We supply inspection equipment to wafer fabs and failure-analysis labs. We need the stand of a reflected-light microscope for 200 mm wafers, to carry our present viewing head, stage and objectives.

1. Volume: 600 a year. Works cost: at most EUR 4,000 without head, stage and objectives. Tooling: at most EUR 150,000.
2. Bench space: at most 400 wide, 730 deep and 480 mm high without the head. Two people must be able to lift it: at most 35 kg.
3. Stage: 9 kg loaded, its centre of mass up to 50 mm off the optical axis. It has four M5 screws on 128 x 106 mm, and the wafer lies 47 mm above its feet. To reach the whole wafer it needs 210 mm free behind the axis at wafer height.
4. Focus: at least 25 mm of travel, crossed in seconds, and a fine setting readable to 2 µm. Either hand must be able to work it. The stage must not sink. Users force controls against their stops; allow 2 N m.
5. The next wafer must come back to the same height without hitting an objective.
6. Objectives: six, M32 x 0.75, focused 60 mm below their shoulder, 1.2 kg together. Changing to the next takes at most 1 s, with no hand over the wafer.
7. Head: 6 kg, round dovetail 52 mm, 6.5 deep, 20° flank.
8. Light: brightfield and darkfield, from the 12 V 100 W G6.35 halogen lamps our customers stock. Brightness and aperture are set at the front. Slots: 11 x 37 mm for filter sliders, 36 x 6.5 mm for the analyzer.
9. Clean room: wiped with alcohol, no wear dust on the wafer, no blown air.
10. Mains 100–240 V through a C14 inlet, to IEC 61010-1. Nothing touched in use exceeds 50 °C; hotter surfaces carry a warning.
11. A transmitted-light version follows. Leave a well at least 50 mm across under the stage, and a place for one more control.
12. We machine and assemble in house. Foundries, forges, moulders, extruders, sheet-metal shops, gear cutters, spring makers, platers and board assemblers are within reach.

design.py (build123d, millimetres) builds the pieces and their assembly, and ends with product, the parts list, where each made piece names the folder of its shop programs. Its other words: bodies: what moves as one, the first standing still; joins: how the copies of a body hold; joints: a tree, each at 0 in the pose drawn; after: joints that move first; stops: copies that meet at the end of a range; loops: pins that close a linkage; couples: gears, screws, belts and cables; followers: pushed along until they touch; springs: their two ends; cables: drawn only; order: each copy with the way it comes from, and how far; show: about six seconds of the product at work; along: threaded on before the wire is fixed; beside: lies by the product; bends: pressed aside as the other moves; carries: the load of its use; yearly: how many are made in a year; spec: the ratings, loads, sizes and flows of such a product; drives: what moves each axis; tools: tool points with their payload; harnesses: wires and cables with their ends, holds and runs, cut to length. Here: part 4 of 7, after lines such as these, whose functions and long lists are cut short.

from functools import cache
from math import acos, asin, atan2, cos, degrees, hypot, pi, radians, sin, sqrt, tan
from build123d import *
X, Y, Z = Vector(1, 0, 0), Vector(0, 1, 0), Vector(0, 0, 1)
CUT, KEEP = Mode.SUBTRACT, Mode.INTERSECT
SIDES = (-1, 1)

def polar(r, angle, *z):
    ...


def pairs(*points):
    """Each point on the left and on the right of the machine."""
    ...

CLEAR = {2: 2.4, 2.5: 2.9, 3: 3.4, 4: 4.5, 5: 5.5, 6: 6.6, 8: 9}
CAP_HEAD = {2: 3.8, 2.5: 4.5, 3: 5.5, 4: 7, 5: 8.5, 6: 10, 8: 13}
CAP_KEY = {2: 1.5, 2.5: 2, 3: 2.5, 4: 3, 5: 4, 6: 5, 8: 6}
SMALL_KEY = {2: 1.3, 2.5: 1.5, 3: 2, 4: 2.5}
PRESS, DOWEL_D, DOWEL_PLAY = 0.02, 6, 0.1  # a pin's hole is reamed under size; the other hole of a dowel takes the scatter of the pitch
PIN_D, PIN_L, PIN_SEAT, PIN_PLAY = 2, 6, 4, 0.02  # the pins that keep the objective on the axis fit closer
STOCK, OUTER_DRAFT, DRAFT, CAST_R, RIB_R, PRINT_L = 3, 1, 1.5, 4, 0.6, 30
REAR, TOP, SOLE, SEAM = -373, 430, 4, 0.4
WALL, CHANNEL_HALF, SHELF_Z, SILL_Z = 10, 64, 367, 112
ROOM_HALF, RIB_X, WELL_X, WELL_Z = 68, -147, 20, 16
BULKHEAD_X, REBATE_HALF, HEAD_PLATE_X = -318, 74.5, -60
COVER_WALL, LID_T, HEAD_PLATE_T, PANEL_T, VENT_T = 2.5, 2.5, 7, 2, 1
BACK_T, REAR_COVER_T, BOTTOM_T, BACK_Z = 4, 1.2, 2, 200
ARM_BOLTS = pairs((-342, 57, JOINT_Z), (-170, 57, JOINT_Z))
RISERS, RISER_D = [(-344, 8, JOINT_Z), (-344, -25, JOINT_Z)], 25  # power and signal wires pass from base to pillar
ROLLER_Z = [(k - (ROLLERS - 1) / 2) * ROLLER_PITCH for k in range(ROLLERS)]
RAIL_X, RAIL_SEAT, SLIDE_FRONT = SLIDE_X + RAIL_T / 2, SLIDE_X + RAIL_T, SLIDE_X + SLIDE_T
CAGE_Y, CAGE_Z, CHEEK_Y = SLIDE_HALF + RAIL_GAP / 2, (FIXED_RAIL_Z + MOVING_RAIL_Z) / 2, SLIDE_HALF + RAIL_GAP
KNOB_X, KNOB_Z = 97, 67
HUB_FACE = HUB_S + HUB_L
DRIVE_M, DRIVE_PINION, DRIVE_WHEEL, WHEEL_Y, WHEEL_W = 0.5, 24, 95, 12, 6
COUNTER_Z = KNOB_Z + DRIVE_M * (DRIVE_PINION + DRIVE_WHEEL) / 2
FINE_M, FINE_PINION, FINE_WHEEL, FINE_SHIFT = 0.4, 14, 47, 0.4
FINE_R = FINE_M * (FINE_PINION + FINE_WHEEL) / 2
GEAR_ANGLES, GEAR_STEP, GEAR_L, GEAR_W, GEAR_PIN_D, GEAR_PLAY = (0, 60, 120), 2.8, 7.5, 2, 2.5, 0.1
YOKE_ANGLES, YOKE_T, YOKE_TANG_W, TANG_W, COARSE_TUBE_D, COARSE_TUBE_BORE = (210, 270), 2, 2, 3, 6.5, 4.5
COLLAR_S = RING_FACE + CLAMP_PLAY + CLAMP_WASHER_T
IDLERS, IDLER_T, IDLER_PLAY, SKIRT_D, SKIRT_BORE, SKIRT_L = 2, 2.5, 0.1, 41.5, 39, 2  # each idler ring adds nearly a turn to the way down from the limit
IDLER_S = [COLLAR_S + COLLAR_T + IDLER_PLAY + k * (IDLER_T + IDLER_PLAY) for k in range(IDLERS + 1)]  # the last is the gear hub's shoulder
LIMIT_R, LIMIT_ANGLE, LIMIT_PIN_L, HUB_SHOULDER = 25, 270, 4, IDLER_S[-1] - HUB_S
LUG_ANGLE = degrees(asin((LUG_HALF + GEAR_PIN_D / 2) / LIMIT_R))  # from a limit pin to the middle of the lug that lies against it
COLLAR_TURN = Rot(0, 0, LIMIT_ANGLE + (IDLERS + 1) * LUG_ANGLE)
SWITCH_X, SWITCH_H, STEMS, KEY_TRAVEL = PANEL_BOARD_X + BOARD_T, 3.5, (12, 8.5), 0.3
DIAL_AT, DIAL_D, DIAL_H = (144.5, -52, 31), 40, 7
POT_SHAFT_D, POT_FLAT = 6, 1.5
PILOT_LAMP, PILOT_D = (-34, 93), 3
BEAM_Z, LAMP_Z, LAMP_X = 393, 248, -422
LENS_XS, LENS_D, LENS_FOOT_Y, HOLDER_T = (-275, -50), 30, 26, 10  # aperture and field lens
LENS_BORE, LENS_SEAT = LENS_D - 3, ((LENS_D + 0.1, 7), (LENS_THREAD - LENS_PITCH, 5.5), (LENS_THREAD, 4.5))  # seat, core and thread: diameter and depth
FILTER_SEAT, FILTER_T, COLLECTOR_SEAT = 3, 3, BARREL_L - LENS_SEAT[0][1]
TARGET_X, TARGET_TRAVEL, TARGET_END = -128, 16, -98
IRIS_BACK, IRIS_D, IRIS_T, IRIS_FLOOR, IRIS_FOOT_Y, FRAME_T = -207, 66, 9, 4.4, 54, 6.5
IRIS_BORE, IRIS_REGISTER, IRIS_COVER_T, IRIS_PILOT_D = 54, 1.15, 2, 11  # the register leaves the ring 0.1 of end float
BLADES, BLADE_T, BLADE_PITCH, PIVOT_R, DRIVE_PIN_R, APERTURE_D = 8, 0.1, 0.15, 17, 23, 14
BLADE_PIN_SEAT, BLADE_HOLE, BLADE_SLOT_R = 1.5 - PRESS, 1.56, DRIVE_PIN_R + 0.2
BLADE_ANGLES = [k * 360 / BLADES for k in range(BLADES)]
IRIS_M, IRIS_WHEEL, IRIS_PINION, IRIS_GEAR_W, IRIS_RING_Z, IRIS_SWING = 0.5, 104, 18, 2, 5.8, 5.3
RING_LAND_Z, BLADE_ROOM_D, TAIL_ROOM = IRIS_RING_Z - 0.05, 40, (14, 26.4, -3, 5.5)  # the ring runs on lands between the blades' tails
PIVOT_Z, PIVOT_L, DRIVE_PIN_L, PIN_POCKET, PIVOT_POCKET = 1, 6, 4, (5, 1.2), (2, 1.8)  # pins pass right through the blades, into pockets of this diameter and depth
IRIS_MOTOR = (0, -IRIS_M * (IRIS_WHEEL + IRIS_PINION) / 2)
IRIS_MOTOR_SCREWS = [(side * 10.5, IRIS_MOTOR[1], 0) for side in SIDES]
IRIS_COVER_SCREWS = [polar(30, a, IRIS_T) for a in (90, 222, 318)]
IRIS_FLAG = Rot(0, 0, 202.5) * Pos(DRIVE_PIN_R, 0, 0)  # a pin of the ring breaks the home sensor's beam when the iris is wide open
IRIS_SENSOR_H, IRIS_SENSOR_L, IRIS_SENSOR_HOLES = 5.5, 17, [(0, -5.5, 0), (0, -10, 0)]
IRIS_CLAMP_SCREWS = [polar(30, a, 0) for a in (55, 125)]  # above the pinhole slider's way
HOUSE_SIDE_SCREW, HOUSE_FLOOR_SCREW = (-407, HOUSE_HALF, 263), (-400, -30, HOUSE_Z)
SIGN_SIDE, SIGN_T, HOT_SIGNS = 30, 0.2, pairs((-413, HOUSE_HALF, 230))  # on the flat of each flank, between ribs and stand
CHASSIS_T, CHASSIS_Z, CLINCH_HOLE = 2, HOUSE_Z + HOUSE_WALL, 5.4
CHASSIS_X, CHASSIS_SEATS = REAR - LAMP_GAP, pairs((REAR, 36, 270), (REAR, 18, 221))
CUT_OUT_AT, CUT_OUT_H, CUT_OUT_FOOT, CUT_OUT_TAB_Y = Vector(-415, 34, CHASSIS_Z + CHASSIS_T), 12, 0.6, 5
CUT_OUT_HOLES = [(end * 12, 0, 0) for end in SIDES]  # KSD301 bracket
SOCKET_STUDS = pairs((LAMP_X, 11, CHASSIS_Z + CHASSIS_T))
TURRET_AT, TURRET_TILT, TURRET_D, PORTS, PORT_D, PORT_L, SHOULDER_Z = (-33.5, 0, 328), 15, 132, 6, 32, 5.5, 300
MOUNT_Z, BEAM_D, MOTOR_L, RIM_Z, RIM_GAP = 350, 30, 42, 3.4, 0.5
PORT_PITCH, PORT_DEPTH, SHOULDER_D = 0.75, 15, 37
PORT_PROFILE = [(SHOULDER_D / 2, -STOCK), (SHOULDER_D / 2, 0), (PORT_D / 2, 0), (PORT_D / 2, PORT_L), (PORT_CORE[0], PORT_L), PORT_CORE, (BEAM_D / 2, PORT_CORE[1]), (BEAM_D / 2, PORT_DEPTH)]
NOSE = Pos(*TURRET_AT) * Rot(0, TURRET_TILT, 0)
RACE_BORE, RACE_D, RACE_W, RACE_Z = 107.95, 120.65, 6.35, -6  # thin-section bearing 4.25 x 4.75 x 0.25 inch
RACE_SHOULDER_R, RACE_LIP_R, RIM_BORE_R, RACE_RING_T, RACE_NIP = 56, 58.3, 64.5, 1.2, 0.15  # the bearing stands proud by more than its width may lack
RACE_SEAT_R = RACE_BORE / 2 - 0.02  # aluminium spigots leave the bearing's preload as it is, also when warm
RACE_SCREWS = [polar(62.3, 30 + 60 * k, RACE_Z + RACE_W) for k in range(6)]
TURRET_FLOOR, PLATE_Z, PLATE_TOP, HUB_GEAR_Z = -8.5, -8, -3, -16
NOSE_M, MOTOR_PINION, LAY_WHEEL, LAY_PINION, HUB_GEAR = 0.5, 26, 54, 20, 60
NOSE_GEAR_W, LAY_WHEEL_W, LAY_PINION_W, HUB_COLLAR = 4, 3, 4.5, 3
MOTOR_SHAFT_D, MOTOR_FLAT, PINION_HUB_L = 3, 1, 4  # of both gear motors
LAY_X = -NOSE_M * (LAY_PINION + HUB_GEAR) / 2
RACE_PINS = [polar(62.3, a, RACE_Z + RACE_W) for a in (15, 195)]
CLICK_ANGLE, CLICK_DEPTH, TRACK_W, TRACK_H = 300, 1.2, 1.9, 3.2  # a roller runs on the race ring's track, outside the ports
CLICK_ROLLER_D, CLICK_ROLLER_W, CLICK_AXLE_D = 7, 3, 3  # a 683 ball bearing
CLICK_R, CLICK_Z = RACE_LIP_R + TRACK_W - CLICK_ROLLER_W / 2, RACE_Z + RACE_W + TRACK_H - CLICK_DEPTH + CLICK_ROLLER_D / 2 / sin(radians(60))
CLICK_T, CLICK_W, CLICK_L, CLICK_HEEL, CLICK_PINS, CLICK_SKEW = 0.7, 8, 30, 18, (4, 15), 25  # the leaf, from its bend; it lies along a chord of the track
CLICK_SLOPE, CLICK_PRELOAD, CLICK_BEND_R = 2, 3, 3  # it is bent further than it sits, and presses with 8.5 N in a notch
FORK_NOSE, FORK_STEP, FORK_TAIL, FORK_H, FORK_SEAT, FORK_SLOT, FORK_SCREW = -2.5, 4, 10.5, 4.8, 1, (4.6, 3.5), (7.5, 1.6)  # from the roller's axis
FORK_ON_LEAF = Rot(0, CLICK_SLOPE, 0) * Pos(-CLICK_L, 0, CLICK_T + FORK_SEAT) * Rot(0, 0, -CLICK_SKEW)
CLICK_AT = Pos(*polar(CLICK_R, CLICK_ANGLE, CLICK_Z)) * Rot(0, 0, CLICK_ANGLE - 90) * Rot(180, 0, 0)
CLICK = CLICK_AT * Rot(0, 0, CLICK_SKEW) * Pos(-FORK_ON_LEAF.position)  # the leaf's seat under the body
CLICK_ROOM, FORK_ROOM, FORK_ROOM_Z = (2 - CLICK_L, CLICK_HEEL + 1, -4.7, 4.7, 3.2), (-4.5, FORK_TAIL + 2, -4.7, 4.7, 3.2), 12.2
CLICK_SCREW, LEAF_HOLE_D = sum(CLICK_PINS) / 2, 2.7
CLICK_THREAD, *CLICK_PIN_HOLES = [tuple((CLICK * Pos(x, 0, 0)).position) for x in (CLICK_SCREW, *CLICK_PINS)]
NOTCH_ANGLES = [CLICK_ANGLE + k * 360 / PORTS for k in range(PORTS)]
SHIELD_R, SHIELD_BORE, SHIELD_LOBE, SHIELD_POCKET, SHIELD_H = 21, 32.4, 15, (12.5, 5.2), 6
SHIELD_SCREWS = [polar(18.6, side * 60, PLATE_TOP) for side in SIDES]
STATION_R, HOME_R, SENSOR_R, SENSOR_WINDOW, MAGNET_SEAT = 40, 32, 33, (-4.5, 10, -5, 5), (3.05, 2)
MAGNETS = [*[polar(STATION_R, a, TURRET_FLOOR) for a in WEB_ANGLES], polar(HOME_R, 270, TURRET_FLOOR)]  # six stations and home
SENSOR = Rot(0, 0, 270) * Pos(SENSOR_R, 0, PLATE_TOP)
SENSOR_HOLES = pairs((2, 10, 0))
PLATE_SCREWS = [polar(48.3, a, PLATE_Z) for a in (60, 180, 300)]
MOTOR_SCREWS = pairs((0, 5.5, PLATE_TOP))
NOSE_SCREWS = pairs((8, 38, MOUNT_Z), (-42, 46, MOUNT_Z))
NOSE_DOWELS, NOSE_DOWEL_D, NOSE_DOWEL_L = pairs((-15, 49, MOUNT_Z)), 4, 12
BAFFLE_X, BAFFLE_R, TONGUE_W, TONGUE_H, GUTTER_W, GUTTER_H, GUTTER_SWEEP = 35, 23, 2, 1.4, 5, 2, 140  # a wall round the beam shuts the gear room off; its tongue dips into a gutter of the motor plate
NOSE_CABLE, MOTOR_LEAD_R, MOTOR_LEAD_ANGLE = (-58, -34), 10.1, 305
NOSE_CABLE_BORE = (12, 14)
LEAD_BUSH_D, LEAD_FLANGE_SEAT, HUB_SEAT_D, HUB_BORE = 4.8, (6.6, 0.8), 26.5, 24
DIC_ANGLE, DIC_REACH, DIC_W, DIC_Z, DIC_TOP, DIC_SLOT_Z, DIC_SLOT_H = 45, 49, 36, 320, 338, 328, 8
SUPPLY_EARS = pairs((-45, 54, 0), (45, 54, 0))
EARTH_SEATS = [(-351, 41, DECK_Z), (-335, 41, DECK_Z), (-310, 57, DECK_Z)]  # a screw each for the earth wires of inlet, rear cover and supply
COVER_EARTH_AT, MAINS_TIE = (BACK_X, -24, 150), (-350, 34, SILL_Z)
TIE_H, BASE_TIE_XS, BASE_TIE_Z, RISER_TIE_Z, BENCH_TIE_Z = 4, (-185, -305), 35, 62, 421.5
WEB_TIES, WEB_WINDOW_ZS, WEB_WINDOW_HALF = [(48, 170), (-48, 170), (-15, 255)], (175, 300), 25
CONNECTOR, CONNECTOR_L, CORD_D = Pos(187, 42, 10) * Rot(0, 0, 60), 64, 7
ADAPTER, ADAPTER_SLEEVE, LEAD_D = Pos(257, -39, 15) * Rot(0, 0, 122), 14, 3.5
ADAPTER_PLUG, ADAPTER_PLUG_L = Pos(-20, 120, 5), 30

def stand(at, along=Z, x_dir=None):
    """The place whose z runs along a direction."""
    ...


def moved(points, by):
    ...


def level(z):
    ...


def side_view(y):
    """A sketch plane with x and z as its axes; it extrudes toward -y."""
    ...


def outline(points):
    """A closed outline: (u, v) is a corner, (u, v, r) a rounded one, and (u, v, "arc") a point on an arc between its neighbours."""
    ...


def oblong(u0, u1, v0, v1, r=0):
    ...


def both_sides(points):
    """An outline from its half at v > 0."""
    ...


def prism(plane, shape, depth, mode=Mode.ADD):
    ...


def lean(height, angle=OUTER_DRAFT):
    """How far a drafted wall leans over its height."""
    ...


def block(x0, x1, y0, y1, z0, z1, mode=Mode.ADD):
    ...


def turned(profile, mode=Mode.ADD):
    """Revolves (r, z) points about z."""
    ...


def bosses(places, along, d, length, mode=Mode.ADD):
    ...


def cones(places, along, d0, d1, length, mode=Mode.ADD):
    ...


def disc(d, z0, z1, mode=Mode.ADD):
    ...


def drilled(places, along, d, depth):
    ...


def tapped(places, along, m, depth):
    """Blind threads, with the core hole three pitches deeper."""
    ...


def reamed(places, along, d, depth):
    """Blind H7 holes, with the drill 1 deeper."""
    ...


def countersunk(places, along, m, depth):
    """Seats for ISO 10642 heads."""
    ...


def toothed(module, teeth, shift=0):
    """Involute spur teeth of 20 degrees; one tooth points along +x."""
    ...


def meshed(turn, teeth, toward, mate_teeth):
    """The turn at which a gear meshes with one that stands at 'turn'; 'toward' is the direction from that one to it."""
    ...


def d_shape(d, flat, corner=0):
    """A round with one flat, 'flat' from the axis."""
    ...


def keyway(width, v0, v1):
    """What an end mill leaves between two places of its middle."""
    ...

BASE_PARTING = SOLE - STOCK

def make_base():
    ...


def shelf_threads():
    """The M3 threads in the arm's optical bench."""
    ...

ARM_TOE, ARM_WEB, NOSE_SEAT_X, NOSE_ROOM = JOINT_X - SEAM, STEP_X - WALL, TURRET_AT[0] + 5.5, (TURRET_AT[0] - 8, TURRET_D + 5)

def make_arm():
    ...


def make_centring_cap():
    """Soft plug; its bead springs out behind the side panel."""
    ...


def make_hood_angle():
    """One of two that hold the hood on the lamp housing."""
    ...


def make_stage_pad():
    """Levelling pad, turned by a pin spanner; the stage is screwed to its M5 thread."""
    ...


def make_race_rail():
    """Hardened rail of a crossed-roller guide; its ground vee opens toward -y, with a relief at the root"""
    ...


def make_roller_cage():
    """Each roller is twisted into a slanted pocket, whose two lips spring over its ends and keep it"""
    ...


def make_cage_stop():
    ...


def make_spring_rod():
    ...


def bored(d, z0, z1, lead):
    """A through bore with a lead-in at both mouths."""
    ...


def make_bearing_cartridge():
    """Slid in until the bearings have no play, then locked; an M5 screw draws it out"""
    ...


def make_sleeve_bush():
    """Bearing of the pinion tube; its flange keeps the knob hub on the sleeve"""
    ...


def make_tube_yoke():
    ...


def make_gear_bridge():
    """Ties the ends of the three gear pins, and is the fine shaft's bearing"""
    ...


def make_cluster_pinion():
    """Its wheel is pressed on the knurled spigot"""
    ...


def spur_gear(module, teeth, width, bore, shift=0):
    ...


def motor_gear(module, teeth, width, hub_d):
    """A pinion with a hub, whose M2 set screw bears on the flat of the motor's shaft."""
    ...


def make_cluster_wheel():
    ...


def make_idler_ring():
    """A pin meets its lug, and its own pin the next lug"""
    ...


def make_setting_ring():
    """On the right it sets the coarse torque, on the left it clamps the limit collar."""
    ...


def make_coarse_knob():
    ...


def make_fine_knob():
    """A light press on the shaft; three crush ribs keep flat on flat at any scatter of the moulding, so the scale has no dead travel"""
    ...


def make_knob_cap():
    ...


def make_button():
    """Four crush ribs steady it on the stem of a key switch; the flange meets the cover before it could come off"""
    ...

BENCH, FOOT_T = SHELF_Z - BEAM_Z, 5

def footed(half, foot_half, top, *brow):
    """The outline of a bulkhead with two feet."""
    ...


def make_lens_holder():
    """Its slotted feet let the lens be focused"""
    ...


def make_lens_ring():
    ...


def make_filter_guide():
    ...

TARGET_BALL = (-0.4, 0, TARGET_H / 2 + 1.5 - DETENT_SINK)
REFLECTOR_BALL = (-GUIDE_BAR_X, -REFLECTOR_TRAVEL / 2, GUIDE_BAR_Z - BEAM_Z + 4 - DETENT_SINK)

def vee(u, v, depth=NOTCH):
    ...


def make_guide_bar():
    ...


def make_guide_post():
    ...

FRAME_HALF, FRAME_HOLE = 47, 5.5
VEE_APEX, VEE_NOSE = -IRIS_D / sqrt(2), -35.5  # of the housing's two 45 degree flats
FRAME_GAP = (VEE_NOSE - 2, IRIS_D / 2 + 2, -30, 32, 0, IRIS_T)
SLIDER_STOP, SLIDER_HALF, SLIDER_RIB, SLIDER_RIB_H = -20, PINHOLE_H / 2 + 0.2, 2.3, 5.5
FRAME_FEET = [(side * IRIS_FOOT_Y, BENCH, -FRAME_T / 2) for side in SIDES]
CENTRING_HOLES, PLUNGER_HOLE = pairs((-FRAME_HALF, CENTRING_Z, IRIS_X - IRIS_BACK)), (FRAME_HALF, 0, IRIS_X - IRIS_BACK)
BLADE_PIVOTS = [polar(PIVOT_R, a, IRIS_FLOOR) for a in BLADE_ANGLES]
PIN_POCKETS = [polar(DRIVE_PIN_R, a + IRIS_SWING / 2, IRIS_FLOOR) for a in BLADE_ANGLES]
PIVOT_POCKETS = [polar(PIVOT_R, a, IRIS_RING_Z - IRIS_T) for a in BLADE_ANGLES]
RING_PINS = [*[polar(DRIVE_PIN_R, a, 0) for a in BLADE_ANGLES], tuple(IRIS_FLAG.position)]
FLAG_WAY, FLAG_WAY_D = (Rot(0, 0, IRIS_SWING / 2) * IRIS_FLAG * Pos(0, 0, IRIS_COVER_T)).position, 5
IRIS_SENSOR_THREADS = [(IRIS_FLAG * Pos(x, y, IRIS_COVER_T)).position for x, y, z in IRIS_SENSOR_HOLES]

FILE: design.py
def make_iris_frame():
    """Sprung shoulder screws draw the housing against it, and let the centring screws and the plunger shift it by 0.75"""
    brow, rib = [(25, 24, 3.2), (25, 30, 2)], SLIDER_HALF + SLIDER_RIB
    with BuildPart() as part:
        prism(level(-FRAME_T), footed(FRAME_HALF, IRIS_FOOT_Y + 6, 24, *brow), FRAME_T + IRIS_T)
        prism(level(-FRAME_T), both_sides([(SLIDER_STOP - SLIDER_RIB, rib, 3), (FRAME_HALF, rib), (FRAME_HALF, SLIDER_HALF), (SLIDER_STOP, SLIDER_HALF, 3.2)]), -SLIDER_RIB_H)  # way and stop of the pinhole slider
        block(*FRAME_GAP, CUT)
        prism(level(0), oblong(-16, 16, -40, -20, 3.2), -FRAME_T, CUT)
        disc(20, -FRAME_T, 0, CUT)
        drilled(IRIS_CLAMP_SCREWS, -Z, FRAME_HOLE, FRAME_T)
        drilled(CENTRING_HOLES, X, 4, 13)
        drilled([PLUNGER_HOLE], -X, 6, 13)
        drilled(FRAME_FEET, Y, CLEAR[3], FOOT_T)
    return part.part


def blade_room():
    with BuildSketch() as room:
        Circle(BLADE_ROOM_D / 2)
        add([Rot(0, 0, a) * outline(oblong(*TAIL_ROOM, 2.2)) for a in BLADE_ANGLES])
    return room.sketch


def make_iris_housing():
    """The centring screws bear on two flats that are square to each other, so that each shifts it aslant"""
    with BuildPart() as part:
        disc(IRIS_D, 0, IRIS_T)
        prism(level(0), both_sides([(0, 0), polar(IRIS_D / 2, 135), (VEE_NOSE, VEE_NOSE - VEE_APEX)]), IRIS_T)
        prism(level(0), oblong(-14, 14, IRIS_MOTOR[1] - 9, 0, 3), IRIS_T)
        fillet([e for e in part.edges().filter_by(Axis.Z) if abs(abs(e.center().X) - 14) < 0.1 and e.center().Y > -IRIS_D / 2], 4.2)
        disc(IRIS_BORE, RING_LAND_Z, IRIS_T, CUT)
        prism(level(IRIS_FLOOR), blade_room(), IRIS_T, CUT)
        disc(APERTURE_D + 1, 0, IRIS_T, CUT)
        drilled([(*IRIS_MOTOR, 0)], Z, IRIS_PILOT_D, IRIS_T)
        drilled(BLADE_PIVOTS, -Z, BLADE_PIN_SEAT, IRIS_FLOOR - PIVOT_Z)
        drilled(PIN_POCKETS, -Z, *PIN_POCKET)
        drilled(IRIS_MOTOR_SCREWS + moved(IRIS_COVER_SCREWS, -Z * IRIS_T), Z, 2, IRIS_T)
        drilled(IRIS_CLAMP_SCREWS, Z, 3, IRIS_T)
    return part.part


def make_iris_blade():
    """Drawn about the iris' axis, wide open"""
    edge, back = APERTURE_D / 2, PIVOT_R - 1.5
    with BuildPart() as part:
        prism(level(0), [polar(edge, 135), (*polar(edge, 90), "arc"), polar(edge, 50), (15, -2.2), (25.8, -2, 1), (25.8, 2, 1), (PIVOT_R, 2.6), polar(back, 20), (*polar(back, 80), "arc"), polar(back, 135)], BLADE_T)
        with BuildSketch():
            with Locations((PIVOT_R, 0)):
                Circle(BLADE_HOLE / 2)
            with Locations((BLADE_SLOT_R, 0)):
                SlotCenterToCenter(1, BLADE_HOLE)
        extrude(amount=BLADE_T, mode=CUT)
    return part.part


def make_iris_ring():
    with BuildPart() as part:
        add(spur_gear(IRIS_M, IRIS_WHEEL, IRIS_GEAR_W, 39))
        drilled(RING_PINS, Z, BLADE_PIN_SEAT, IRIS_GEAR_W)
    return part.part


def make_iris_cover():
    """A register centres it in the housing, and the ring turns on its spigot"""
    tip, register = IRIS_RING_Z - IRIS_T, IRIS_BORE / 2 - 0.02
    with BuildPart() as part:
        turned([(8, tip), (19.2, tip), (19.47, tip + 0.3), (19.47, -IRIS_REGISTER), (register - 0.2, -IRIS_REGISTER), (register, 0.2 - IRIS_REGISTER), (register, 0),
                (IRIS_D / 2, 0), (IRIS_D / 2, IRIS_COVER_T), (10, IRIS_COVER_T)])
        drilled(moved(IRIS_COVER_SCREWS, -Z * IRIS_T), Z, CLEAR[2], IRIS_COVER_T)
        drilled([FLAG_WAY], -Z, FLAG_WAY_D, IRIS_COVER_T + IRIS_REGISTER)
        drilled(PIVOT_POCKETS, Z, *PIVOT_POCKET)
        drilled(IRIS_SENSOR_THREADS, -Z, 2, IRIS_COVER_T + IRIS_REGISTER)
    return part.part


def make_iris_pinion():
    return motor_gear(IRIS_M, IRIS_PINION, IRIS_GEAR_W, 7.5)


# ================================================================ Nosepiece
def in_nose(place):
    """A place of the stand, in the nosepiece's frame."""
    return NOSE.inverse() * place


def turret_ports():
    return [Rot(0, 0, k * 360 / PORTS) * in_nose(Pos(0, 0, SHOULDER_Z)) for k in range(PORTS)]


def turret_blank():
    """Its cone stands 1.2 proud of the ports' shoulders; a trough under the gear shield keeps what the gears shed."""
    port = turret_ports()[0]
    under = lambda r: port.position.Z + (r - port.position.X) * tan(radians(TURRET_TILT))
    r, race_top = TURRET_D / 2, RACE_Z + RACE_W - RACE_NIP
    well, trough, sill = SHIELD_LOBE / 2 - LAY_X + 0.5, SHIELD_R - 1.5, PLATE_Z - SHIELD_H - 0.5
    with BuildPart() as part:
        turned([(HUB_SEAT_D / 2, under(15)), (19.5, under(15)), (r - 7.5, under(r - 12)), (r - 3, under(r - 3)), (r - 0.5, under(r - 3), 0.8), (r - 0.5, -7.5), (r, -7), (r, RIM_Z - 0.3), (r - 0.3, RIM_Z),
                (RIM_BORE_R, RIM_Z), (RIM_BORE_R, race_top), (RACE_D / 2 + 0.2, race_top), (RACE_D / 2, race_top - 0.4), (RACE_D / 2, RACE_Z),
                (RACE_LIP_R, RACE_Z), (RACE_LIP_R, TURRET_FLOOR), (well, TURRET_FLOOR), (well, sill), (trough, sill), (trough, HUB_GEAR_Z), (HUB_SEAT_D / 2, HUB_GEAR_Z)])
    return part.part


def make_turret():
    """Six M32 x 0.75 objective ports; the working one is upright, its shoulder 60 over the wafer."""
    with BuildPart() as port:
        turned([(0, -STOCK), *PORT_PROFILE, (0, PORT_DEPTH)])
    with BuildPart() as part:
        add(turret_blank())
        add([place * port.part for place in turret_ports()], mode=CUT)
        drilled(MAGNETS, -Z, *MAGNET_SEAT)
        tapped(RACE_SCREWS, -Z, 2, 4.5)
        drilled(RACE_PINS, -Z, PIN_D - PRESS, PIN_SEAT)
    return part.part


RACE_RING_D = 2 * RIM_BORE_R - 0.1
RACE_RING_HOLES, RACE_RING_PIN_HOLES = ([(x, y, RACE_RING_T) for x, y, z in places] for places in (RACE_SCREWS, RACE_PINS))


def make_race_ring():
    """Pinned to the turret, it clamps the bearing's outer ring; its hard track has a notch for each port"""
    r, track = RACE_RING_D / 2, RACE_LIP_R + TRACK_W
    with BuildPart() as part:
        turned([(RACE_LIP_R, 0), (r, 0), (r, RACE_RING_T), (track, RACE_RING_T), (track, TRACK_H), (RACE_LIP_R, TRACK_H)])
        for angle in NOTCH_ANGLES:
            prism(Plane.YZ.rotated((0, 0, angle)), vee(0, TRACK_H, CLICK_DEPTH), r, CUT)
        drilled(RACE_RING_HOLES, -Z, 2.2, RACE_RING_T)
        drilled(RACE_RING_PIN_HOLES, -Z, PIN_D + PIN_PLAY, RACE_RING_T)
    return part.part


def make_hub_gear():
    """The turret motor and its leads hang through it; its upper collar shuts the mesh off from that bore"""
    spigot, top = HUB_SEAT_D / 2 + 0.035, PLATE_Z - HUB_GEAR_Z - 0.3
    with BuildPart() as part:
        prism(level(HUB_COLLAR), toothed(NOSE_M, HUB_GEAR), NOSE_GEAR_W)
        turned([(0, -5), (spigot - 0.3, -5), (spigot, -4.3), (spigot, 0), (14.2, 0), (14.2, top), (0, top)])
        bored(HUB_BORE, -5, top, 0.2)
    return part.part


SHIELD_THREADS = [(x, y, 0) for x, y, z in SHIELD_SCREWS]


def make_gear_shield():
    """Closes round hub gear and lay pinion, and keeps their grease and dust from the ports"""
    with BuildPart() as part:
        disc(2 * SHIELD_R, -SHIELD_H, 0)
        bosses([(LAY_X, 0, 0)], -Z, SHIELD_LOBE, SHIELD_H)
        fillet([e for e in part.edges().filter_by(Axis.Z) if abs(e.center().Y) > 1], 4.2)
        disc(SHIELD_BORE, -SHIELD_H, 0, CUT)
        drilled([(LAY_X, 0, 0)], -Z, *SHIELD_POCKET)
        drilled(SHIELD_THREADS, -Z, 2, SHIELD_H)
    return part.part


PLATE_THREADS = [tuple((SENSOR * Pos(*p)).position) for p in SENSOR_HOLES]
PLATE_BORES, LEAD_HOLE = [(0, 0, PLATE_TOP), (LAY_X, 0, PLATE_TOP)], polar(MOTOR_LEAD_R, MOTOR_LEAD_ANGLE, PLATE_Z)


def motor_plate_blank():
    with BuildPart() as part:
        turned([(0, PLATE_Z), (RACE_SHOULDER_R, PLATE_Z), (RACE_SHOULDER_R, RACE_Z), (RACE_SEAT_R, RACE_Z), (RACE_SEAT_R, PLATE_TOP - 0.4), (RACE_SEAT_R - 0.4, PLATE_TOP), (0, PLATE_TOP)])
    return part.part


def baffle_arc(r, width):
    """An arc round the beam, on the side of the gears."""
    with BuildSketch() as sketch:
        SlotArc(Edge.make_three_point_arc(*[Vector(polar(r, 180 + end * GUTTER_SWEEP / 2)) + X * BAFFLE_X for end in (-1, 0, 1)]), width)
    return sketch.sketch


def gutter():
    return baffle_arc(BAFFLE_R - 0.5, GUTTER_W)


def tongue():
    return baffle_arc(BAFFLE_R - TONGUE_W / 2 - 0.2, TONGUE_W)


def make_motor_plate():
    """Its gutter keeps what runs down from the first gear mesh"""
    thickness = PLATE_TOP - PLATE_Z
    with BuildPart() as part:
        add(motor_plate_blank())
        with Locations(in_nose(Pos(0, 0, SHOULDER_Z))):
            Cylinder(BEAM_D / 2, 60, mode=CUT)
        drilled(PLATE_BORES, -Z, 6, thickness)
        prism(level(PLATE_TOP), gutter(), -GUTTER_H, CUT)
        drilled([LEAD_HOLE], Z, LEAD_BUSH_D, thickness)
        drilled([LEAD_HOLE], Z, *LEAD_FLANGE_SEAT)  # the motor's face keeps the bush in
        countersunk(MOTOR_SCREWS + SHIELD_SCREWS, -Z, 2, thickness)
        countersunk(PLATE_SCREWS, Z, 3, thickness)
        drilled(PLATE_THREADS, -Z, 2, thickness)
        prism(Plane(SENSOR), oblong(*SENSOR_WINDOW, 2.2), -thickness, CUT)
    return part.part


PRISM_FRAME = in_nose(Rot(0, 0, DIC_ANGLE))  # x runs out along the prism slot
PRISM_POCKET = (-19, DIC_REACH - 16, 1.5 - DIC_W / 2, DIC_W / 2 - 1.5, DIC_SLOT_Z, MOUNT_Z)
PRISM_SCREW, PRISM_DIMPLE = (DIC_REACH - 7, -DIC_W / 2 - 3, DIC_SLOT_Z + DIC_SLOT_H / 2), (3.2, 0.9)
GEAR_ROOM_D, GEAR_ROOM_TOP, PRISM_BOSS_Z, BODY_SOLE = 90, 7, 11, PLATE_TOP + 0.2


def gear_room():
    with BuildSketch() as sketch:
        Circle(GEAR_ROOM_D / 2)
        with Locations((BAFFLE_X, 0)):
            Circle(BAFFLE_R, mode=CUT)
        fillet([v for v in sketch.vertices() if abs(v.Y) > 1], 8.2)
    return sketch.sketch


def make_nosepiece_body():
    upright, race_top, sole = in_nose(Location()), RACE_Z + RACE_W, BODY_SOLE
    slot, down = Plane(PRISM_FRAME), -upright.z_axis.direction
    on_top = lambda points: [(upright * Pos(p[0], p[1], MOUNT_Z)).position for p in points]
    with BuildSketch() as plan:
        Circle((TURRET_D - 1) / 2)
        add(outline([tuple(slot.from_local_coords((u, v, DIC_SLOT_Z + 4)))[:2] for u, v, r in oblong(0, DIC_REACH + 10, -DIC_W / 2 - 3, DIC_W / 2 + 3)]))
        fillet([v for v in plan.vertices() if hypot(v.X, v.Y) < TURRET_D / 2 and v.Y > 1], 5.2)
    with BuildPart() as part:
        prism(level(PRISM_BOSS_Z), plan.sketch, 42)
        prism(slot.offset(SHOULDER_Z), oblong(DIC_REACH, 90, -60, 60), 60, CUT)
        disc(TURRET_D - 1, sole, PRISM_BOSS_Z)
        prism(slot.offset(MOUNT_Z), oblong(-120, 80, -120, 120), 60, CUT)
        turned([(RACE_SEAT_R, sole), (RACE_SEAT_R, race_top), (RACE_SHOULDER_R, race_top), (RACE_SHOULDER_R, RIM_Z + RIM_GAP), (100, RIM_Z + RIM_GAP), (100, sole)], CUT)
        prism(level(sole), gear_room(), GEAR_ROOM_TOP - sole, CUT)  # room for gears and sensors
        prism(level(sole), tongue(), -TONGUE_H)
        prism(Plane(CLICK), oblong(*CLICK_ROOM), CLICK.position.Z - sole, CUT)
        prism(Plane(CLICK_AT).offset(CLICK_Z - FORK_ROOM_Z), oblong(*FORK_ROOM), FORK_ROOM_Z - sole, CUT)
        tapped([CLICK_THREAD], Z, 3, 6.2)
        drilled(CLICK_PIN_HOLES, Z, PIN_D - PRESS, PIN_SEAT)
        rear, front, y0, y1 = PRISM_POCKET[:4]
        prism(slot.offset(DIC_SLOT_Z), both_sides([(rear, y1, y1 - 0.5), (front, y1, 4.2)]), MOUNT_Z - DIC_SLOT_Z, CUT)
        prism(Plane(PRISM_FRAME * stand((PRISM_POCKET[1] - 4.5, 0, 0), X)), oblong(*PRISM_POCKET[2:5], DIC_SLOT_Z + DIC_SLOT_H, 2.7), 25, CUT)
        drilled(on_top([(0, 0)]), down, BEAM_D, 50)
        drilled(on_top([NOSE_CABLE]), down, *NOSE_CABLE_BORE)
        tapped(on_top(NOSE_SCREWS), down, 4, 9)
        reamed(on_top(NOSE_DOWELS), down, NOSE_DOWEL_D - PRESS, NOSE_DOWEL_L / 2)
        drilled([slot.from_local_coords(PRISM_SCREW) - slot.y_dir], slot.y_dir, 3, 6)
        tapped(moved(PLATE_SCREWS, Z * (sole - PLATE_Z)), Z, 3, 6.5)
    return part.part


BLANK_GRIP = [(DIC_REACH, DIC_Z - 2), (DIC_REACH + 16, DIC_Z, 1), (DIC_REACH + 16, DIC_TOP, 1), (DIC_REACH, DIC_TOP)]
BLANK_TONGUE_L, BLANK_DIMPLE = 14, (PRISM_SCREW[0], PRISM_POCKET[2], PRISM_SCREW[2])


def make_prism_slot_blank():
    """Plug that shuts the prism slot; a set screw in its dimple keeps it."""
    y0, y1 = PRISM_POCKET[2:4]
    with BuildPart() as part:
        prism(Plane.YZ.offset(DIC_REACH), oblong(y0 + 0.1, y1 - 0.1, DIC_SLOT_Z, DIC_SLOT_Z + DIC_SLOT_H - 0.2, 2.8), -BLANK_TONGUE_L)
        drilled([BLANK_DIMPLE], Y, *PRISM_DIMPLE)
        prism(side_view(DIC_W / 2 - 3), BLANK_GRIP, DIC_W - 6)
    return part.part


def make_motor_pinion():
    return motor_gear(NOSE_M, MOTOR_PINION, NOSE_GEAR_W, 8)


def make_lay_wheel():
    return spur_gear(NOSE_M, LAY_WHEEL, LAY_WHEEL_W, 3.5)

def make_lay_pinion():
    """The lay wheel is pressed on its knurled end"""
    with BuildPart() as part:
        prism(level(0), toothed(NOSE_M, LAY_PINION), -LAY_PINION_W)
        turned([(0, 0), (1.98, 0), (1.98, 5.4), (1.76, 5.4), (1.76, 8.3), (1.5, 8.6), (0, 8.6)])
    return part.part


def make_click_spring():
    """Two pins locate its heel; its slanted end butts against the fork's step"""
    arm, knee = Rot(0, CLICK_SLOPE, 0), lean(CLICK_T, CLICK_SLOPE / 2)
    tip = [(p.X, p.Z) for z in (CLICK_T, 0) for p in [(arm * Pos(-CLICK_L, 0, z)).position]]
    with BuildPart() as part:
        prism(side_view(CLICK_W / 2), [(CLICK_HEEL, 0), (CLICK_HEEL, CLICK_T), (knee, CLICK_T, CLICK_BEND_R), *tip, (0, 0, CLICK_BEND_R + CLICK_T)], CLICK_W)
        fillet(part.edges().filter_by(Axis.Z).group_by(Axis.X)[-1], 2)
        prism(Plane(FORK_ON_LEAF), oblong(-CLICK_W, FORK_STEP, -CLICK_W, CLICK_W), -FORK_H, CUT)
        drilled([(FORK_ON_LEAF * Pos(*FORK_SCREW)).position], -arm.z_axis.direction, LEAF_HOLE_D, FORK_H)
        drilled([(CLICK_SCREW, 0, 0)], Z, CLEAR[3], CLICK_T)
        drilled([(x, 0, 0) for x in CLICK_PINS], Z, PIN_D + PIN_PLAY, CLICK_T)
    return part.part


FORK_REBATE, FORK_AXLE_HOLE = (FORK_STEP, FORK_TAIL, -CLICK_W / 2, CLICK_W / 2, -FORK_H / 2, -FORK_SEAT), (0, -CLICK_W / 2, 0)


def make_click_fork():
    """Carries the click's roller with its axle pointing at the turret's axis"""
    slot_end, slot_w = FORK_SLOT
    with BuildPart() as part:
        block(FORK_NOSE, *FORK_REBATE[1:5], FORK_H / 2)
        block(*FORK_REBATE, CUT)
        prism(level(-FORK_H / 2), oblong(2 * FORK_NOSE, slot_end, -slot_w / 2, slot_w / 2, 1.6), FORK_H, CUT)
        drilled([FORK_AXLE_HOLE], Y, CLICK_AXLE_D - PRESS, CLICK_W)
        drilled([(*FORK_SCREW, -FORK_SEAT)], Z, 2.5, FORK_H)
    return part.part


# ================================================================ Bought parts
def hex_socket(across, z, depth):
    with BuildSketch(level(z)) as sketch:
        RegularPolygon(across / 2, 6, major_radius=False)
    extrude(sketch.sketch, -depth, mode=CUT)


def shank(m, length):
    return [(0, -length), (0.38 * m, -length), (m / 2, 0.12 * m - length)]


@cache
def cap_screw(m, length):
    """ISO 4762"""
    r = CAP_HEAD[m] / 2
    with BuildPart() as part:
        turned([*shank(m, length), (m / 2, 0), (r, 0), (r, 0.9 * m), (r - 0.08 * m, m), (0, m)])
        hex_socket(CAP_KEY[m], m, 0.55 * m)
    return part.part


@cache
def button_screw(m, length):
    """ISO 7380"""
    with BuildPart() as part:
        turned([*shank(m, length), (m / 2, 0), (0.95 * m, 0), (0.95 * m, 0.08 * m), (0.72 * m, 0.37 * m, "arc"), (0.4 * m, 0.55 * m), (0, 0.55 * m)])
        hex_socket(SMALL_KEY[m], 0.55 * m, 0.33 * m)
    return part.part


@cache
def flat_screw(m, length):
    """ISO 10642"""
    with BuildPart() as part:
        turned([*shank(m, length), (m / 2, -0.62 * m), (1.12 * m, 0), (0, 0)])
        hex_socket(SMALL_KEY[m], 0, 0.44 * m)
    return part.part


@cache
def set_screw(m, length):
    """ISO 4026"""
    with BuildPart() as part:
        turned([*shank(m, length), (m / 2, 0), (0, 0)])
        hex_socket(m / 2, 0, min(0.39 * length, m))
    return part.part


@cache
def shoulder_screw():
    """Its shoulder of 4 x 8 stands on z = 0."""
    with BuildPart() as part:
        turned([*shank(3, 7), (1.5, 0), (1.99, 0), (1.99, 8), (3.5, 8), (3.5, 10.7), (3.2, 11), (0, 11)])
        hex_socket(2, 11, 1.8)
    return part.part


def spring_plunger():
    """Its pin is pressed in by half its stroke."""
    body = set_screw(6, 14)
    with BuildPart() as part:
        add(body)
        turned([(0, -15), (1.35, -15, 0.8), (1.35, -14), (0, -14)])
    return part.part


@cache
def dowel(d, length):
    """ISO 2338, or hardened, ISO 8734"""
    with BuildPart() as part:
        disc(d, 0, length)
        chamfer(part.edges().filter_by(GeomType.CIRCLE), d / 10)
    return part.part


@cache
def ball(d):
    with BuildPart() as part:
        Sphere(d / 2)
    return part.part


@cache
def plain_disc(d, height):
    with BuildPart() as part:
        disc(d, 0, height)
    return part.part


def hexagon(across, height, bore, stud=0):
    """A nut, or with a stud a spacing pillar."""
    with BuildPart() as part:
        with BuildSketch():
            RegularPolygon(across / 2, 6, major_radius=False)
        extrude(amount=height)
        disc(bore, max(height - 8, 0), height, CUT)
        if stud:
            disc(bore, -stud, 0)
    return part.part


@cache
def lock_nut():
    """ISO 10511 M3"""
    nut = hexagon(5.5, 2.4, 3)
    with BuildPart() as part:
        add(nut)
        turned([(1.5, 2.4), (2.6, 2.4), (2.2, 4), (1.5, 4)])
    return part.part


def clinch_nut():
    with BuildPart() as part:
        turned([(2, -0.9), (CLINCH_HOLE / 2, -0.9), (CLINCH_HOLE / 2, 0), (3.95, 0), (3.95, 2), (2, 2)])
    return part.part


def clinch_stud(m, length):
    with BuildPart() as part:
        turned([(0, 0), (m / 2, 0), (m / 2, length - 0.12 * m), (0.38 * m, length), (0, length)])
    return part.part


@cache
def wave_washer(bore, outside, thickness, height, waves):
    lift = lambda k: (height - thickness) * sin(pi * k / 8) ** 2
    sections = [Rot(0, 0, k * 45 / waves) * (Plane.XZ * outline(oblong(bore / 2, outside / 2, lift(k), lift(k) + thickness))) for k in range(8 * waves + 1)]
    with BuildPart() as part:
        for k in range(0, 8 * waves, 4):
            loft(sections[k:k + 5])
    return part.part


def lens(edge, crown, back_crown):
    """A lens of 30 with a flat rim from z = 0 to its edge thickness; a hollow face has a negative crown."""
    r, clear = LENS_D / 2, LENS_D / 2 - 1.6
    drop = lambda sag: (big := (clear**2 + sag**2) / (2 * sag)) * (1 - sqrt(1 - (clear / 2 / big) ** 2))
    with BuildPart() as part:
        turned([(0, -back_crown), (clear / 2, drop(back_crown) - back_crown, "arc"), (clear, 0), (r, 0), (r, edge), (clear, edge), (clear / 2, edge + crown - drop(crown), "arc"), (0, edge + crown)])
    return part.part


def mirror_glass(length, width, thickness, hole=0):
    with BuildPart() as part:
        block(-length / 2, length / 2, -width / 2, width / 2, 0, thickness)
        if hole:
            Cylinder(hole / 2, 60, rotation=(0, -45, 0), mode=CUT)
    return part.part


def rubber_foot():
    with BuildPart() as part:
        cones([(0, 0, -SOLE)], Z, 21, 25, SOLE)
    return part.part


def hose_clip():
    with BuildPart() as part:
        block(-15, 17, -5, 5, 0, 1.5)
        bosses([(-8, -4, 8)], Y, 15, 8)
        prism(side_view(4), [(-2, 1), (8, 1), (8, 7), (14, 15), (12, 16), (6, 11), (1, 19), (-1, 18), (0, 11), (-2, 10)], 8)
        drilled([(-8, -5, 8)], Y, 12, 10)
    return part.part


def warning_sign():
    """Self-adhesive triangle; its point is toward +y"""
    foot = SIGN_SIDE / sqrt(12)
    with BuildPart() as part:
        prism(level(0), [(-SIGN_SIDE / 2, -foot, 2), (SIGN_SIDE / 2, -foot, 2), (0, 2 * foot, 2)], SIGN_T)
    return part.part


def tie_mount():
    with BuildPart() as part:
        block(-6, 6, -6, 6, 0, 1.2)
        block(-3, 3, -1.5, 1.5, 1.2, TIE_H)
        block(-1.6, 1.6, -1.5, 1.5, 1.2, TIE_H - 1.2, CUT)
    return part.part


def grommet():
    with BuildPart() as part:
        turned([(2.2, -1.5), (7.5, -1.5), (7.5, 0), (5.5, 0), (5.5, CHASSIS_T), (7.5, CHASSIS_T), (7.5, CHASSIS_T + 1.5), (2.2, CHASSIS_T + 1.5)])
    return part.part


def halogen_lamp():
    """G6.35 pins; the filament is the origin."""
    with BuildPart() as part:
        turned([(0, -12), (5.5, -12, 2), (5.5, 10, 4), (1, 12), (0, 14)])
        block(-1.7, 1.7, -5.2, 5.2, -22.5, -11)
        bosses(pairs((0, 6.35 / 2, -30)), Z, 1, 8)
    return part.part


def lamp_socket():
    height = LAMP_Z - 22.5 - CHASSIS_Z - CHASSIS_T
    with BuildPart() as part:
        prism(level(0), oblong(-7, 7, -15, 15, 5), 4)
        disc(14, 4, height)
        drilled(pairs((0, 6.35 / 2, height)), -Z, 1, 8)
        drilled([(0, y, 0) for x, y, z in SOCKET_STUDS], Z, CLEAR[3], 4)
    return part.part


def thermal_cut_out():
    with BuildPart() as part:
        prism(level(0), oblong(-15.5, 15.5, -4, 4, 3.5), CUT_OUT_FOOT)
        disc(16, 0, CUT_OUT_H)
        for side in SIDES:
            block(-3.15, 3.15, side * CUT_OUT_TAB_Y - 0.4, side * CUT_OUT_TAB_Y + 0.4, CUT_OUT_H, CUT_OUT_H + 8)
        drilled(CUT_OUT_HOLES, Z, CLEAR[3], CUT_OUT_FOOT)
    return part.part


def turret_motor():
    """Gearhead and motor of 17, below their mounting face."""
    with BuildPart() as part:
        turned([(1.5, 1), (2.98, 1), (2.98, 0), (8.5, 0), (8.5, -MOTOR_L), (0, -MOTOR_L), (0, -4), (1.5, -4)])
        drilled([(x, y, 0) for x, y, z in MOTOR_SCREWS], -Z, 2, 4)
        prism(side_view(8.5), keyway(1.5, -28, -18), 0.8, CUT)
        drilled([(0, 8.5, 5 - MOTOR_L)], -Y, 2, 0.8)
    return part.part


def motor_shaft(length, flat_length):
    with BuildPart() as part:
        disc(MOTOR_SHAFT_D, 0, length)
        block(MOTOR_FLAT, 2, -2, 2, length - flat_length, length, CUT)
    return part.part


def motor_encoder():
    with BuildPart() as part:
        turned([(0, 0), (9, 0), (9, -7, 1), (6.5, -7), (6.5, -10, 1.5), (0, -10)])
        block(0, MOTOR_LEAD_R + 1.2, -2.5, 2.5, -5, 0)  # its leads and the motor's leave this lug
    return part.part


def lead_bush():
    with BuildPart() as part:
        disc(LEAD_BUSH_D - 0.05, 0, PLATE_TOP - PLATE_Z)
        disc(LEAD_FLANGE_SEAT[0] - 0.1, 0, LEAD_FLANGE_SEAT[1])
        bored(3.2, 0, PLATE_TOP - PLATE_Z, 0.4)
    return part.part


def iris_motor():
    with BuildPart() as part:
        disc(15, -24, 0)
        prism(level(-1), oblong(-13, 13, -3, 3, 2.5), 1)
        block(-9, -3, 3, 7, -22, -14)  # four-way socket
        disc(IRIS_PILOT_D - 0.02, 0, 1)
        disc(MOTOR_SHAFT_D, -4, 1, CUT)
        drilled([(x, 0, 0) for x, y, z in IRIS_MOTOR_SCREWS], -Z, 2.2, 1)
    return part.part


def iris_sensor():
    """Its beam crosses the fork at the origin; the socket faces -y."""
    with BuildPart() as part:
        block(-5, 5, -IRIS_SENSOR_L, 2.5, 0, IRIS_SENSOR_H)
        block(-1.5, 1.5, -2.5, 2.5, 0, IRIS_SENSOR_H, CUT)
        drilled(IRIS_SENSOR_HOLES, Z, CLEAR[2], IRIS_SENSOR_H)
    return part.part


def power_supply():
    with BuildPart() as part:
        block(-79.5, 79.5, -48.5, 48.5, 0, 30)
        for end in SIDES:  # terminal strips: mains at the rear, 15 V at the front
            block(end * 67, end * 80, -30, 30, 14, 30, CUT)
        for x, y, z in SUPPLY_EARS[::2]:
            prism(level(0), oblong(x - 7, x + 7, y - 5, 5 - y, 2), 1.2)
        drilled(SUPPLY_EARS, Z, CLEAR[4], 1.2)
    return part.part


def mains_inlet():
    """IEC 60320 C14 with a fuse drawer."""
    with BuildPart() as part:
        prism(level(0), oblong(-15.3, 15.3, -17.3, 17.3, 2), 2.5)
        block(-13.6, 13.6, -15.6, 15.6, -19, 0)
        block(-14.1, 14.1, -4, 4, -4, -REAR_COVER_T)
        prism(level(2.5), [(-12.2, -3), (12.2, -3), (12.2, 8.5), (7.5, 13.3), (-7.5, 13.3), (-12.2, 8.5)], -17, CUT)
        for x, y in ((-7, 3), (7, 3), (0, 7)):
            block(x - 1, x + 1, y - 2, y + 2, -15, 0)
            block(x - 0.4, x + 0.4, y - 2.4, y + 2.4, -27, -19)
    return part.part


def cord_connector():
    """IEC 60320 C13; the cord leaves along +x."""
    with BuildPart() as part:
        prism(Plane.YZ, [(-11.5, -8, 2), (11.5, -8, 2), (11.5, 3.5), (7, 8), (-7, 8), (-11.5, 3.5)], 18)
        loft([Plane.YZ.offset(x) * outline(oblong(-w, w, -h, h, 4)) for x, w, h in ((18, 14, 10), (32, 13, 9.5), (44, 7, 7))], ruled=True)
        cones([(44, 0, 0)], X, 10, 8, CONNECTOR_L - 44)
        for k in range(4):
            bosses([(46 + 4.5 * k, 0, 0)], X, 13 - 0.8 * k, 2.5)
        for y, z in ((-7, -2), (7, -2), (0, 2)):
            block(0, 16, y - 1.3, y + 1.3, z - 2.5, z + 2.5, CUT)
    return part.part


def adapter():
    """Its lead leaves along +x."""
    with BuildPart() as part:
        block(-100, 0, -29, 29, -15, 15)
        fillet(part.edges(), 4)
        cones([(0, 0, 0)], X, 10, 6, ADAPTER_SLEEVE)
    return part.part


def adapter_plug():
    """Barrel plug 5.5 x 2.1"""
    with BuildPart() as part:
        bosses([(0, 0, 0)], X, 10, 18)
        cones([(18, 0, 0)], X, 8, 5.5, ADAPTER_PLUG_L - 18)
        bosses([(0, 0, 0)], -X, 5.5, 9.5)
        drilled([(-9.5, 0, 0)], X, 2.1, 9)
    return part.part


def rocker_switch():
    with BuildPart() as part:
        block(-10.5, 10.5, -7.5, 7.5, 0, 2)
        block(-9.5, 9.5, -6.35, 6.35, -11, 0)
        prism(side_view(5), [(-8.3, 2), (8.3, 2), (8.3, 5.1), (-8.3, 3.1)], 10)
        for side in SIDES:
            block(side * 3.1, side * 3.9, -2.4, 2.4, -17.1, -11)
    return part.part


def light_pipe():
    with BuildPart() as part:
        disc(PILOT_D - 0.2, 0, 15)
        bosses([polar(PILOT_D / 2 - 0.2, angle, 11) for angle in range(0, 360, 90)], Z, 0.6, 3)
    return part.part


def key_switch():
    with BuildPart() as part:
        block(-6, 6, -6, 6, 0, SWITCH_H)
        disc(3.6, 1.5, SWITCH_H, CUT)
        disc(7.1, 1.5 - KEY_TRAVEL, 2.5, CUT)
    return part.part


def key_stem(height):
    with BuildPart() as part:
        turned([(0, 1.5), (3.5, 1.5), (3.5, 2.5), (1.75, 2.5), (1.75, height), (0, height)])
    return part.part


def potentiometer():
    """Right-angle board type; the origin is on its shaft, at the dial's underside."""
    with BuildPart() as part:
        block(SWITCH_X - DIAL_AT[0], 4.8, -4.8, 4.8, 7.8, 13.8)
        disc(POT_SHAFT_D + 0.05, 7.8, 11.8, CUT)
    return part.part


def potentiometer_shaft():
    with BuildPart() as part:
        prism(level(0.5), d_shape(POT_SHAFT_D, POT_FLAT, RIB_R), DIAL_H - 0.5)
        disc(POT_SHAFT_D, DIAL_H, 11.8)
    return part.part


# ================================================================ Places
RIGHT, LEFT = (stand((KNOB_X, 0, KNOB_Z), side * Y) for side in (1, -1))
KNOBS = (LEFT, RIGHT)
COLLAR = LEFT * Pos(0, 0, COLLAR_S) * COLLAR_TURN
LIMIT_STAGES = [LEFT * Pos(0, 0, s) * Rot(0, 0, LIMIT_ANGLE + (IDLERS - k) * LUG_ANGLE) for k, s in enumerate(IDLER_S)]
COUNTER = stand((KNOB_X, 0, COUNTER_Z), Y)
IRIS = stand((IRIS_BACK, 0, BEAM_Z), X)
TARGET, REFLECTOR, HEAD = Pos(TARGET_X, 0, BEAM_Z), Pos(0, 0, BEAM_Z), Pos(0, 0, TOP - HEAD_PLATE_T)
RAIL_TURNS = {-1: Rot(180, 0, 0), 1: Rot(0, 0, 0)}
ROLLER_PLACES = [stand((RAIL_X, side * CAGE_Y, CAGE_Z + z), Vector(polar(side, 45 - 90 * (k % 2), 0))) for side in SIDES for k, z in enumerate(ROLLER_Z)]
COLLECTOR = stand((CHASSIS_X - CHASSIS_T, 0, LAMP_Z), -X)
LENS_SEATS = [stand((BULKHEAD_X - LENS_SEAT[0][1], 0, BEAM_Z), X), *[stand((x + LENS_SEAT[0][1], 0, BEAM_Z), -X) for x in LENS_XS], COLLECTOR * Pos(0, 0, COLLECTOR_SEAT)]
HOUSE_SCREWS = (stand(HOUSE_SIDE_SCREW, Y), stand(HOUSE_FLOOR_SCREW, -Z))
BASE_EARTHS, COVER_EARTH = [stand(seat, -Z) for seat in EARTH_SEATS], stand(COVER_EARTH_AT, X)
FORK = NOSE * CLICK * FORK_ON_LEAF
CLICK_ROLLER = FORK * stand((0, -CLICK_ROLLER_W / 2, 0), Y)
DETENTS = (TARGET * Pos(*TARGET_BALL), REFLECTOR * Pos(*REFLECTOR_BALL))
IRIS_DRIVE = IRIS * Pos(*IRIS_MOTOR) * Rot(0, 0, meshed(0, IRIS_WHEEL, 270, IRIS_PINION))
IRIS_SENSOR = IRIS * IRIS_FLAG * Pos(0, 0, IRIS_T + IRIS_COVER_T)
GUIDE_SEATS, FOOT_SEATS, POST_SEATS, TRAP_SEATS = shelf_threads()
TIES = [*[stand((x, side * (ROOM_HALF - lean(BASE_TIE_Z - SOLE + STOCK, DRAFT)), BASE_TIE_Z), Vector(0, *polar(-side, side * DRAFT)), -X) for side in SIDES for x in BASE_TIE_XS],
        *[stand((REAR + WALL + lean(RISER_TIE_Z - BASE_PARTING, DRAFT), y, RISER_TIE_Z), Vector(cos(radians(DRAFT)), 0, -sin(radians(DRAFT))), Y) * Rot(0, 0, 90) for x, y, z in RISERS],
        *[stand((ARM_WEB, y, z), -X, Z) for y, z in WEB_TIES], stand((ARM_WEB + WALL / 2, -WEB_WINDOW_HALF, WEB_WINDOW_ZS[1]), Y, X),
        stand((-238, -CHANNEL_HALF, BEAM_Z), Y, Z), *[stand((x, -CHANNEL_HALF, BENCH_TIE_Z), Y, X) for x in (-192, -112)],
        stand((IRIS_BACK - FRAME_T, 7 - FRAME_HALF, BEAM_Z + 7), -X, Z), stand(MAINS_TIE, Z, -Y)]

GEAR_PINS = [polar(FINE_R, a) for a in GEAR_ANGLES]
GEAR_LEVELS = [HUB_FACE + GEAR_STEP * k for k in (2, 1, 0)]
GEAR_TURNS = [meshed(0, DRIVE_WHEEL, -90, DRIVE_PINION)]  # from the pinion tube back to the input gear
for here, there in zip([(0, 0), *GEAR_PINS[::-1]], [*GEAR_PINS[::-1], (0, 0)]):
    GEAR_TURNS.insert(0, meshed(GEAR_TURNS[0], FINE_WHEEL, degrees(atan2(there[1] - here[1], there[0] - here[0])), FINE_PINION))
CLUSTERS = [LEFT * Pos(*pin, z) * Rot(0, 0, turn) for pin, z, turn in zip(GEAR_PINS, GEAR_LEVELS, GEAR_TURNS[1:])]
LOW_SPACERS = [(*polar(FINE_R, a), HUB_FACE) for a in (*YOKE_ANGLES, *GEAR_ANGLES[:2])] + [(*GEAR_PINS[0], GEAR_LEVELS[1])]
HIGH_SPACERS = [(*GEAR_PINS[pin], GEAR_LEVELS[step] + GEAR_L) for pin, step in ((2, 2), (2, 1), (1, 1))]


def on(frame, points, along=Z, lift=0):
    """Screws at points of a frame, heads toward 'along', lifted by what they hold."""
    return [frame * stand(Vector(p) + along * lift, along) for p in points]


def at(points, along=Z, lift=0):
    return on(Location(), points, along, lift)


if __name__ == "__main__":
    rail, cage, cage_stop, stage_pad, spring_rod = make_race_rail(), make_roller_cage(), make_cage_stop(), make_stage_pad(), make_spring_rod()
    cartridge, bush, idler_ring, yoke, setting_ring = make_bearing_cartridge(), make_sleeve_bush(), make_idler_ring(), make_tube_yoke(), make_setting_ring()
    coarse_knob, fine_knob, knob_cap, button = make_coarse_knob(), make_fine_knob(), make_knob_cap(), make_button()
    cluster_pinion, cluster_wheel, centring_cap, blade = make_cluster_pinion(), make_cluster_wheel(), make_centring_cap(), make_iris_blade()
    lens_holder, lens_ring, filter_guide = make_lens_holder(), make_lens_ring(), make_filter_guide()
    guide_bar, guide_post, gear_bridge, hood_angle = make_guide_bar(), make_guide_post(), make_gear_bridge(), make_hood_angle()
    assembly = Compound(children=[
        make_base(),  # Base-1
        make_arm(),  # Arm-1
        *[p * cap_screw(8, 25) for p in at(ARM_BOLTS, -Z, WALL)],  # Arm bolt
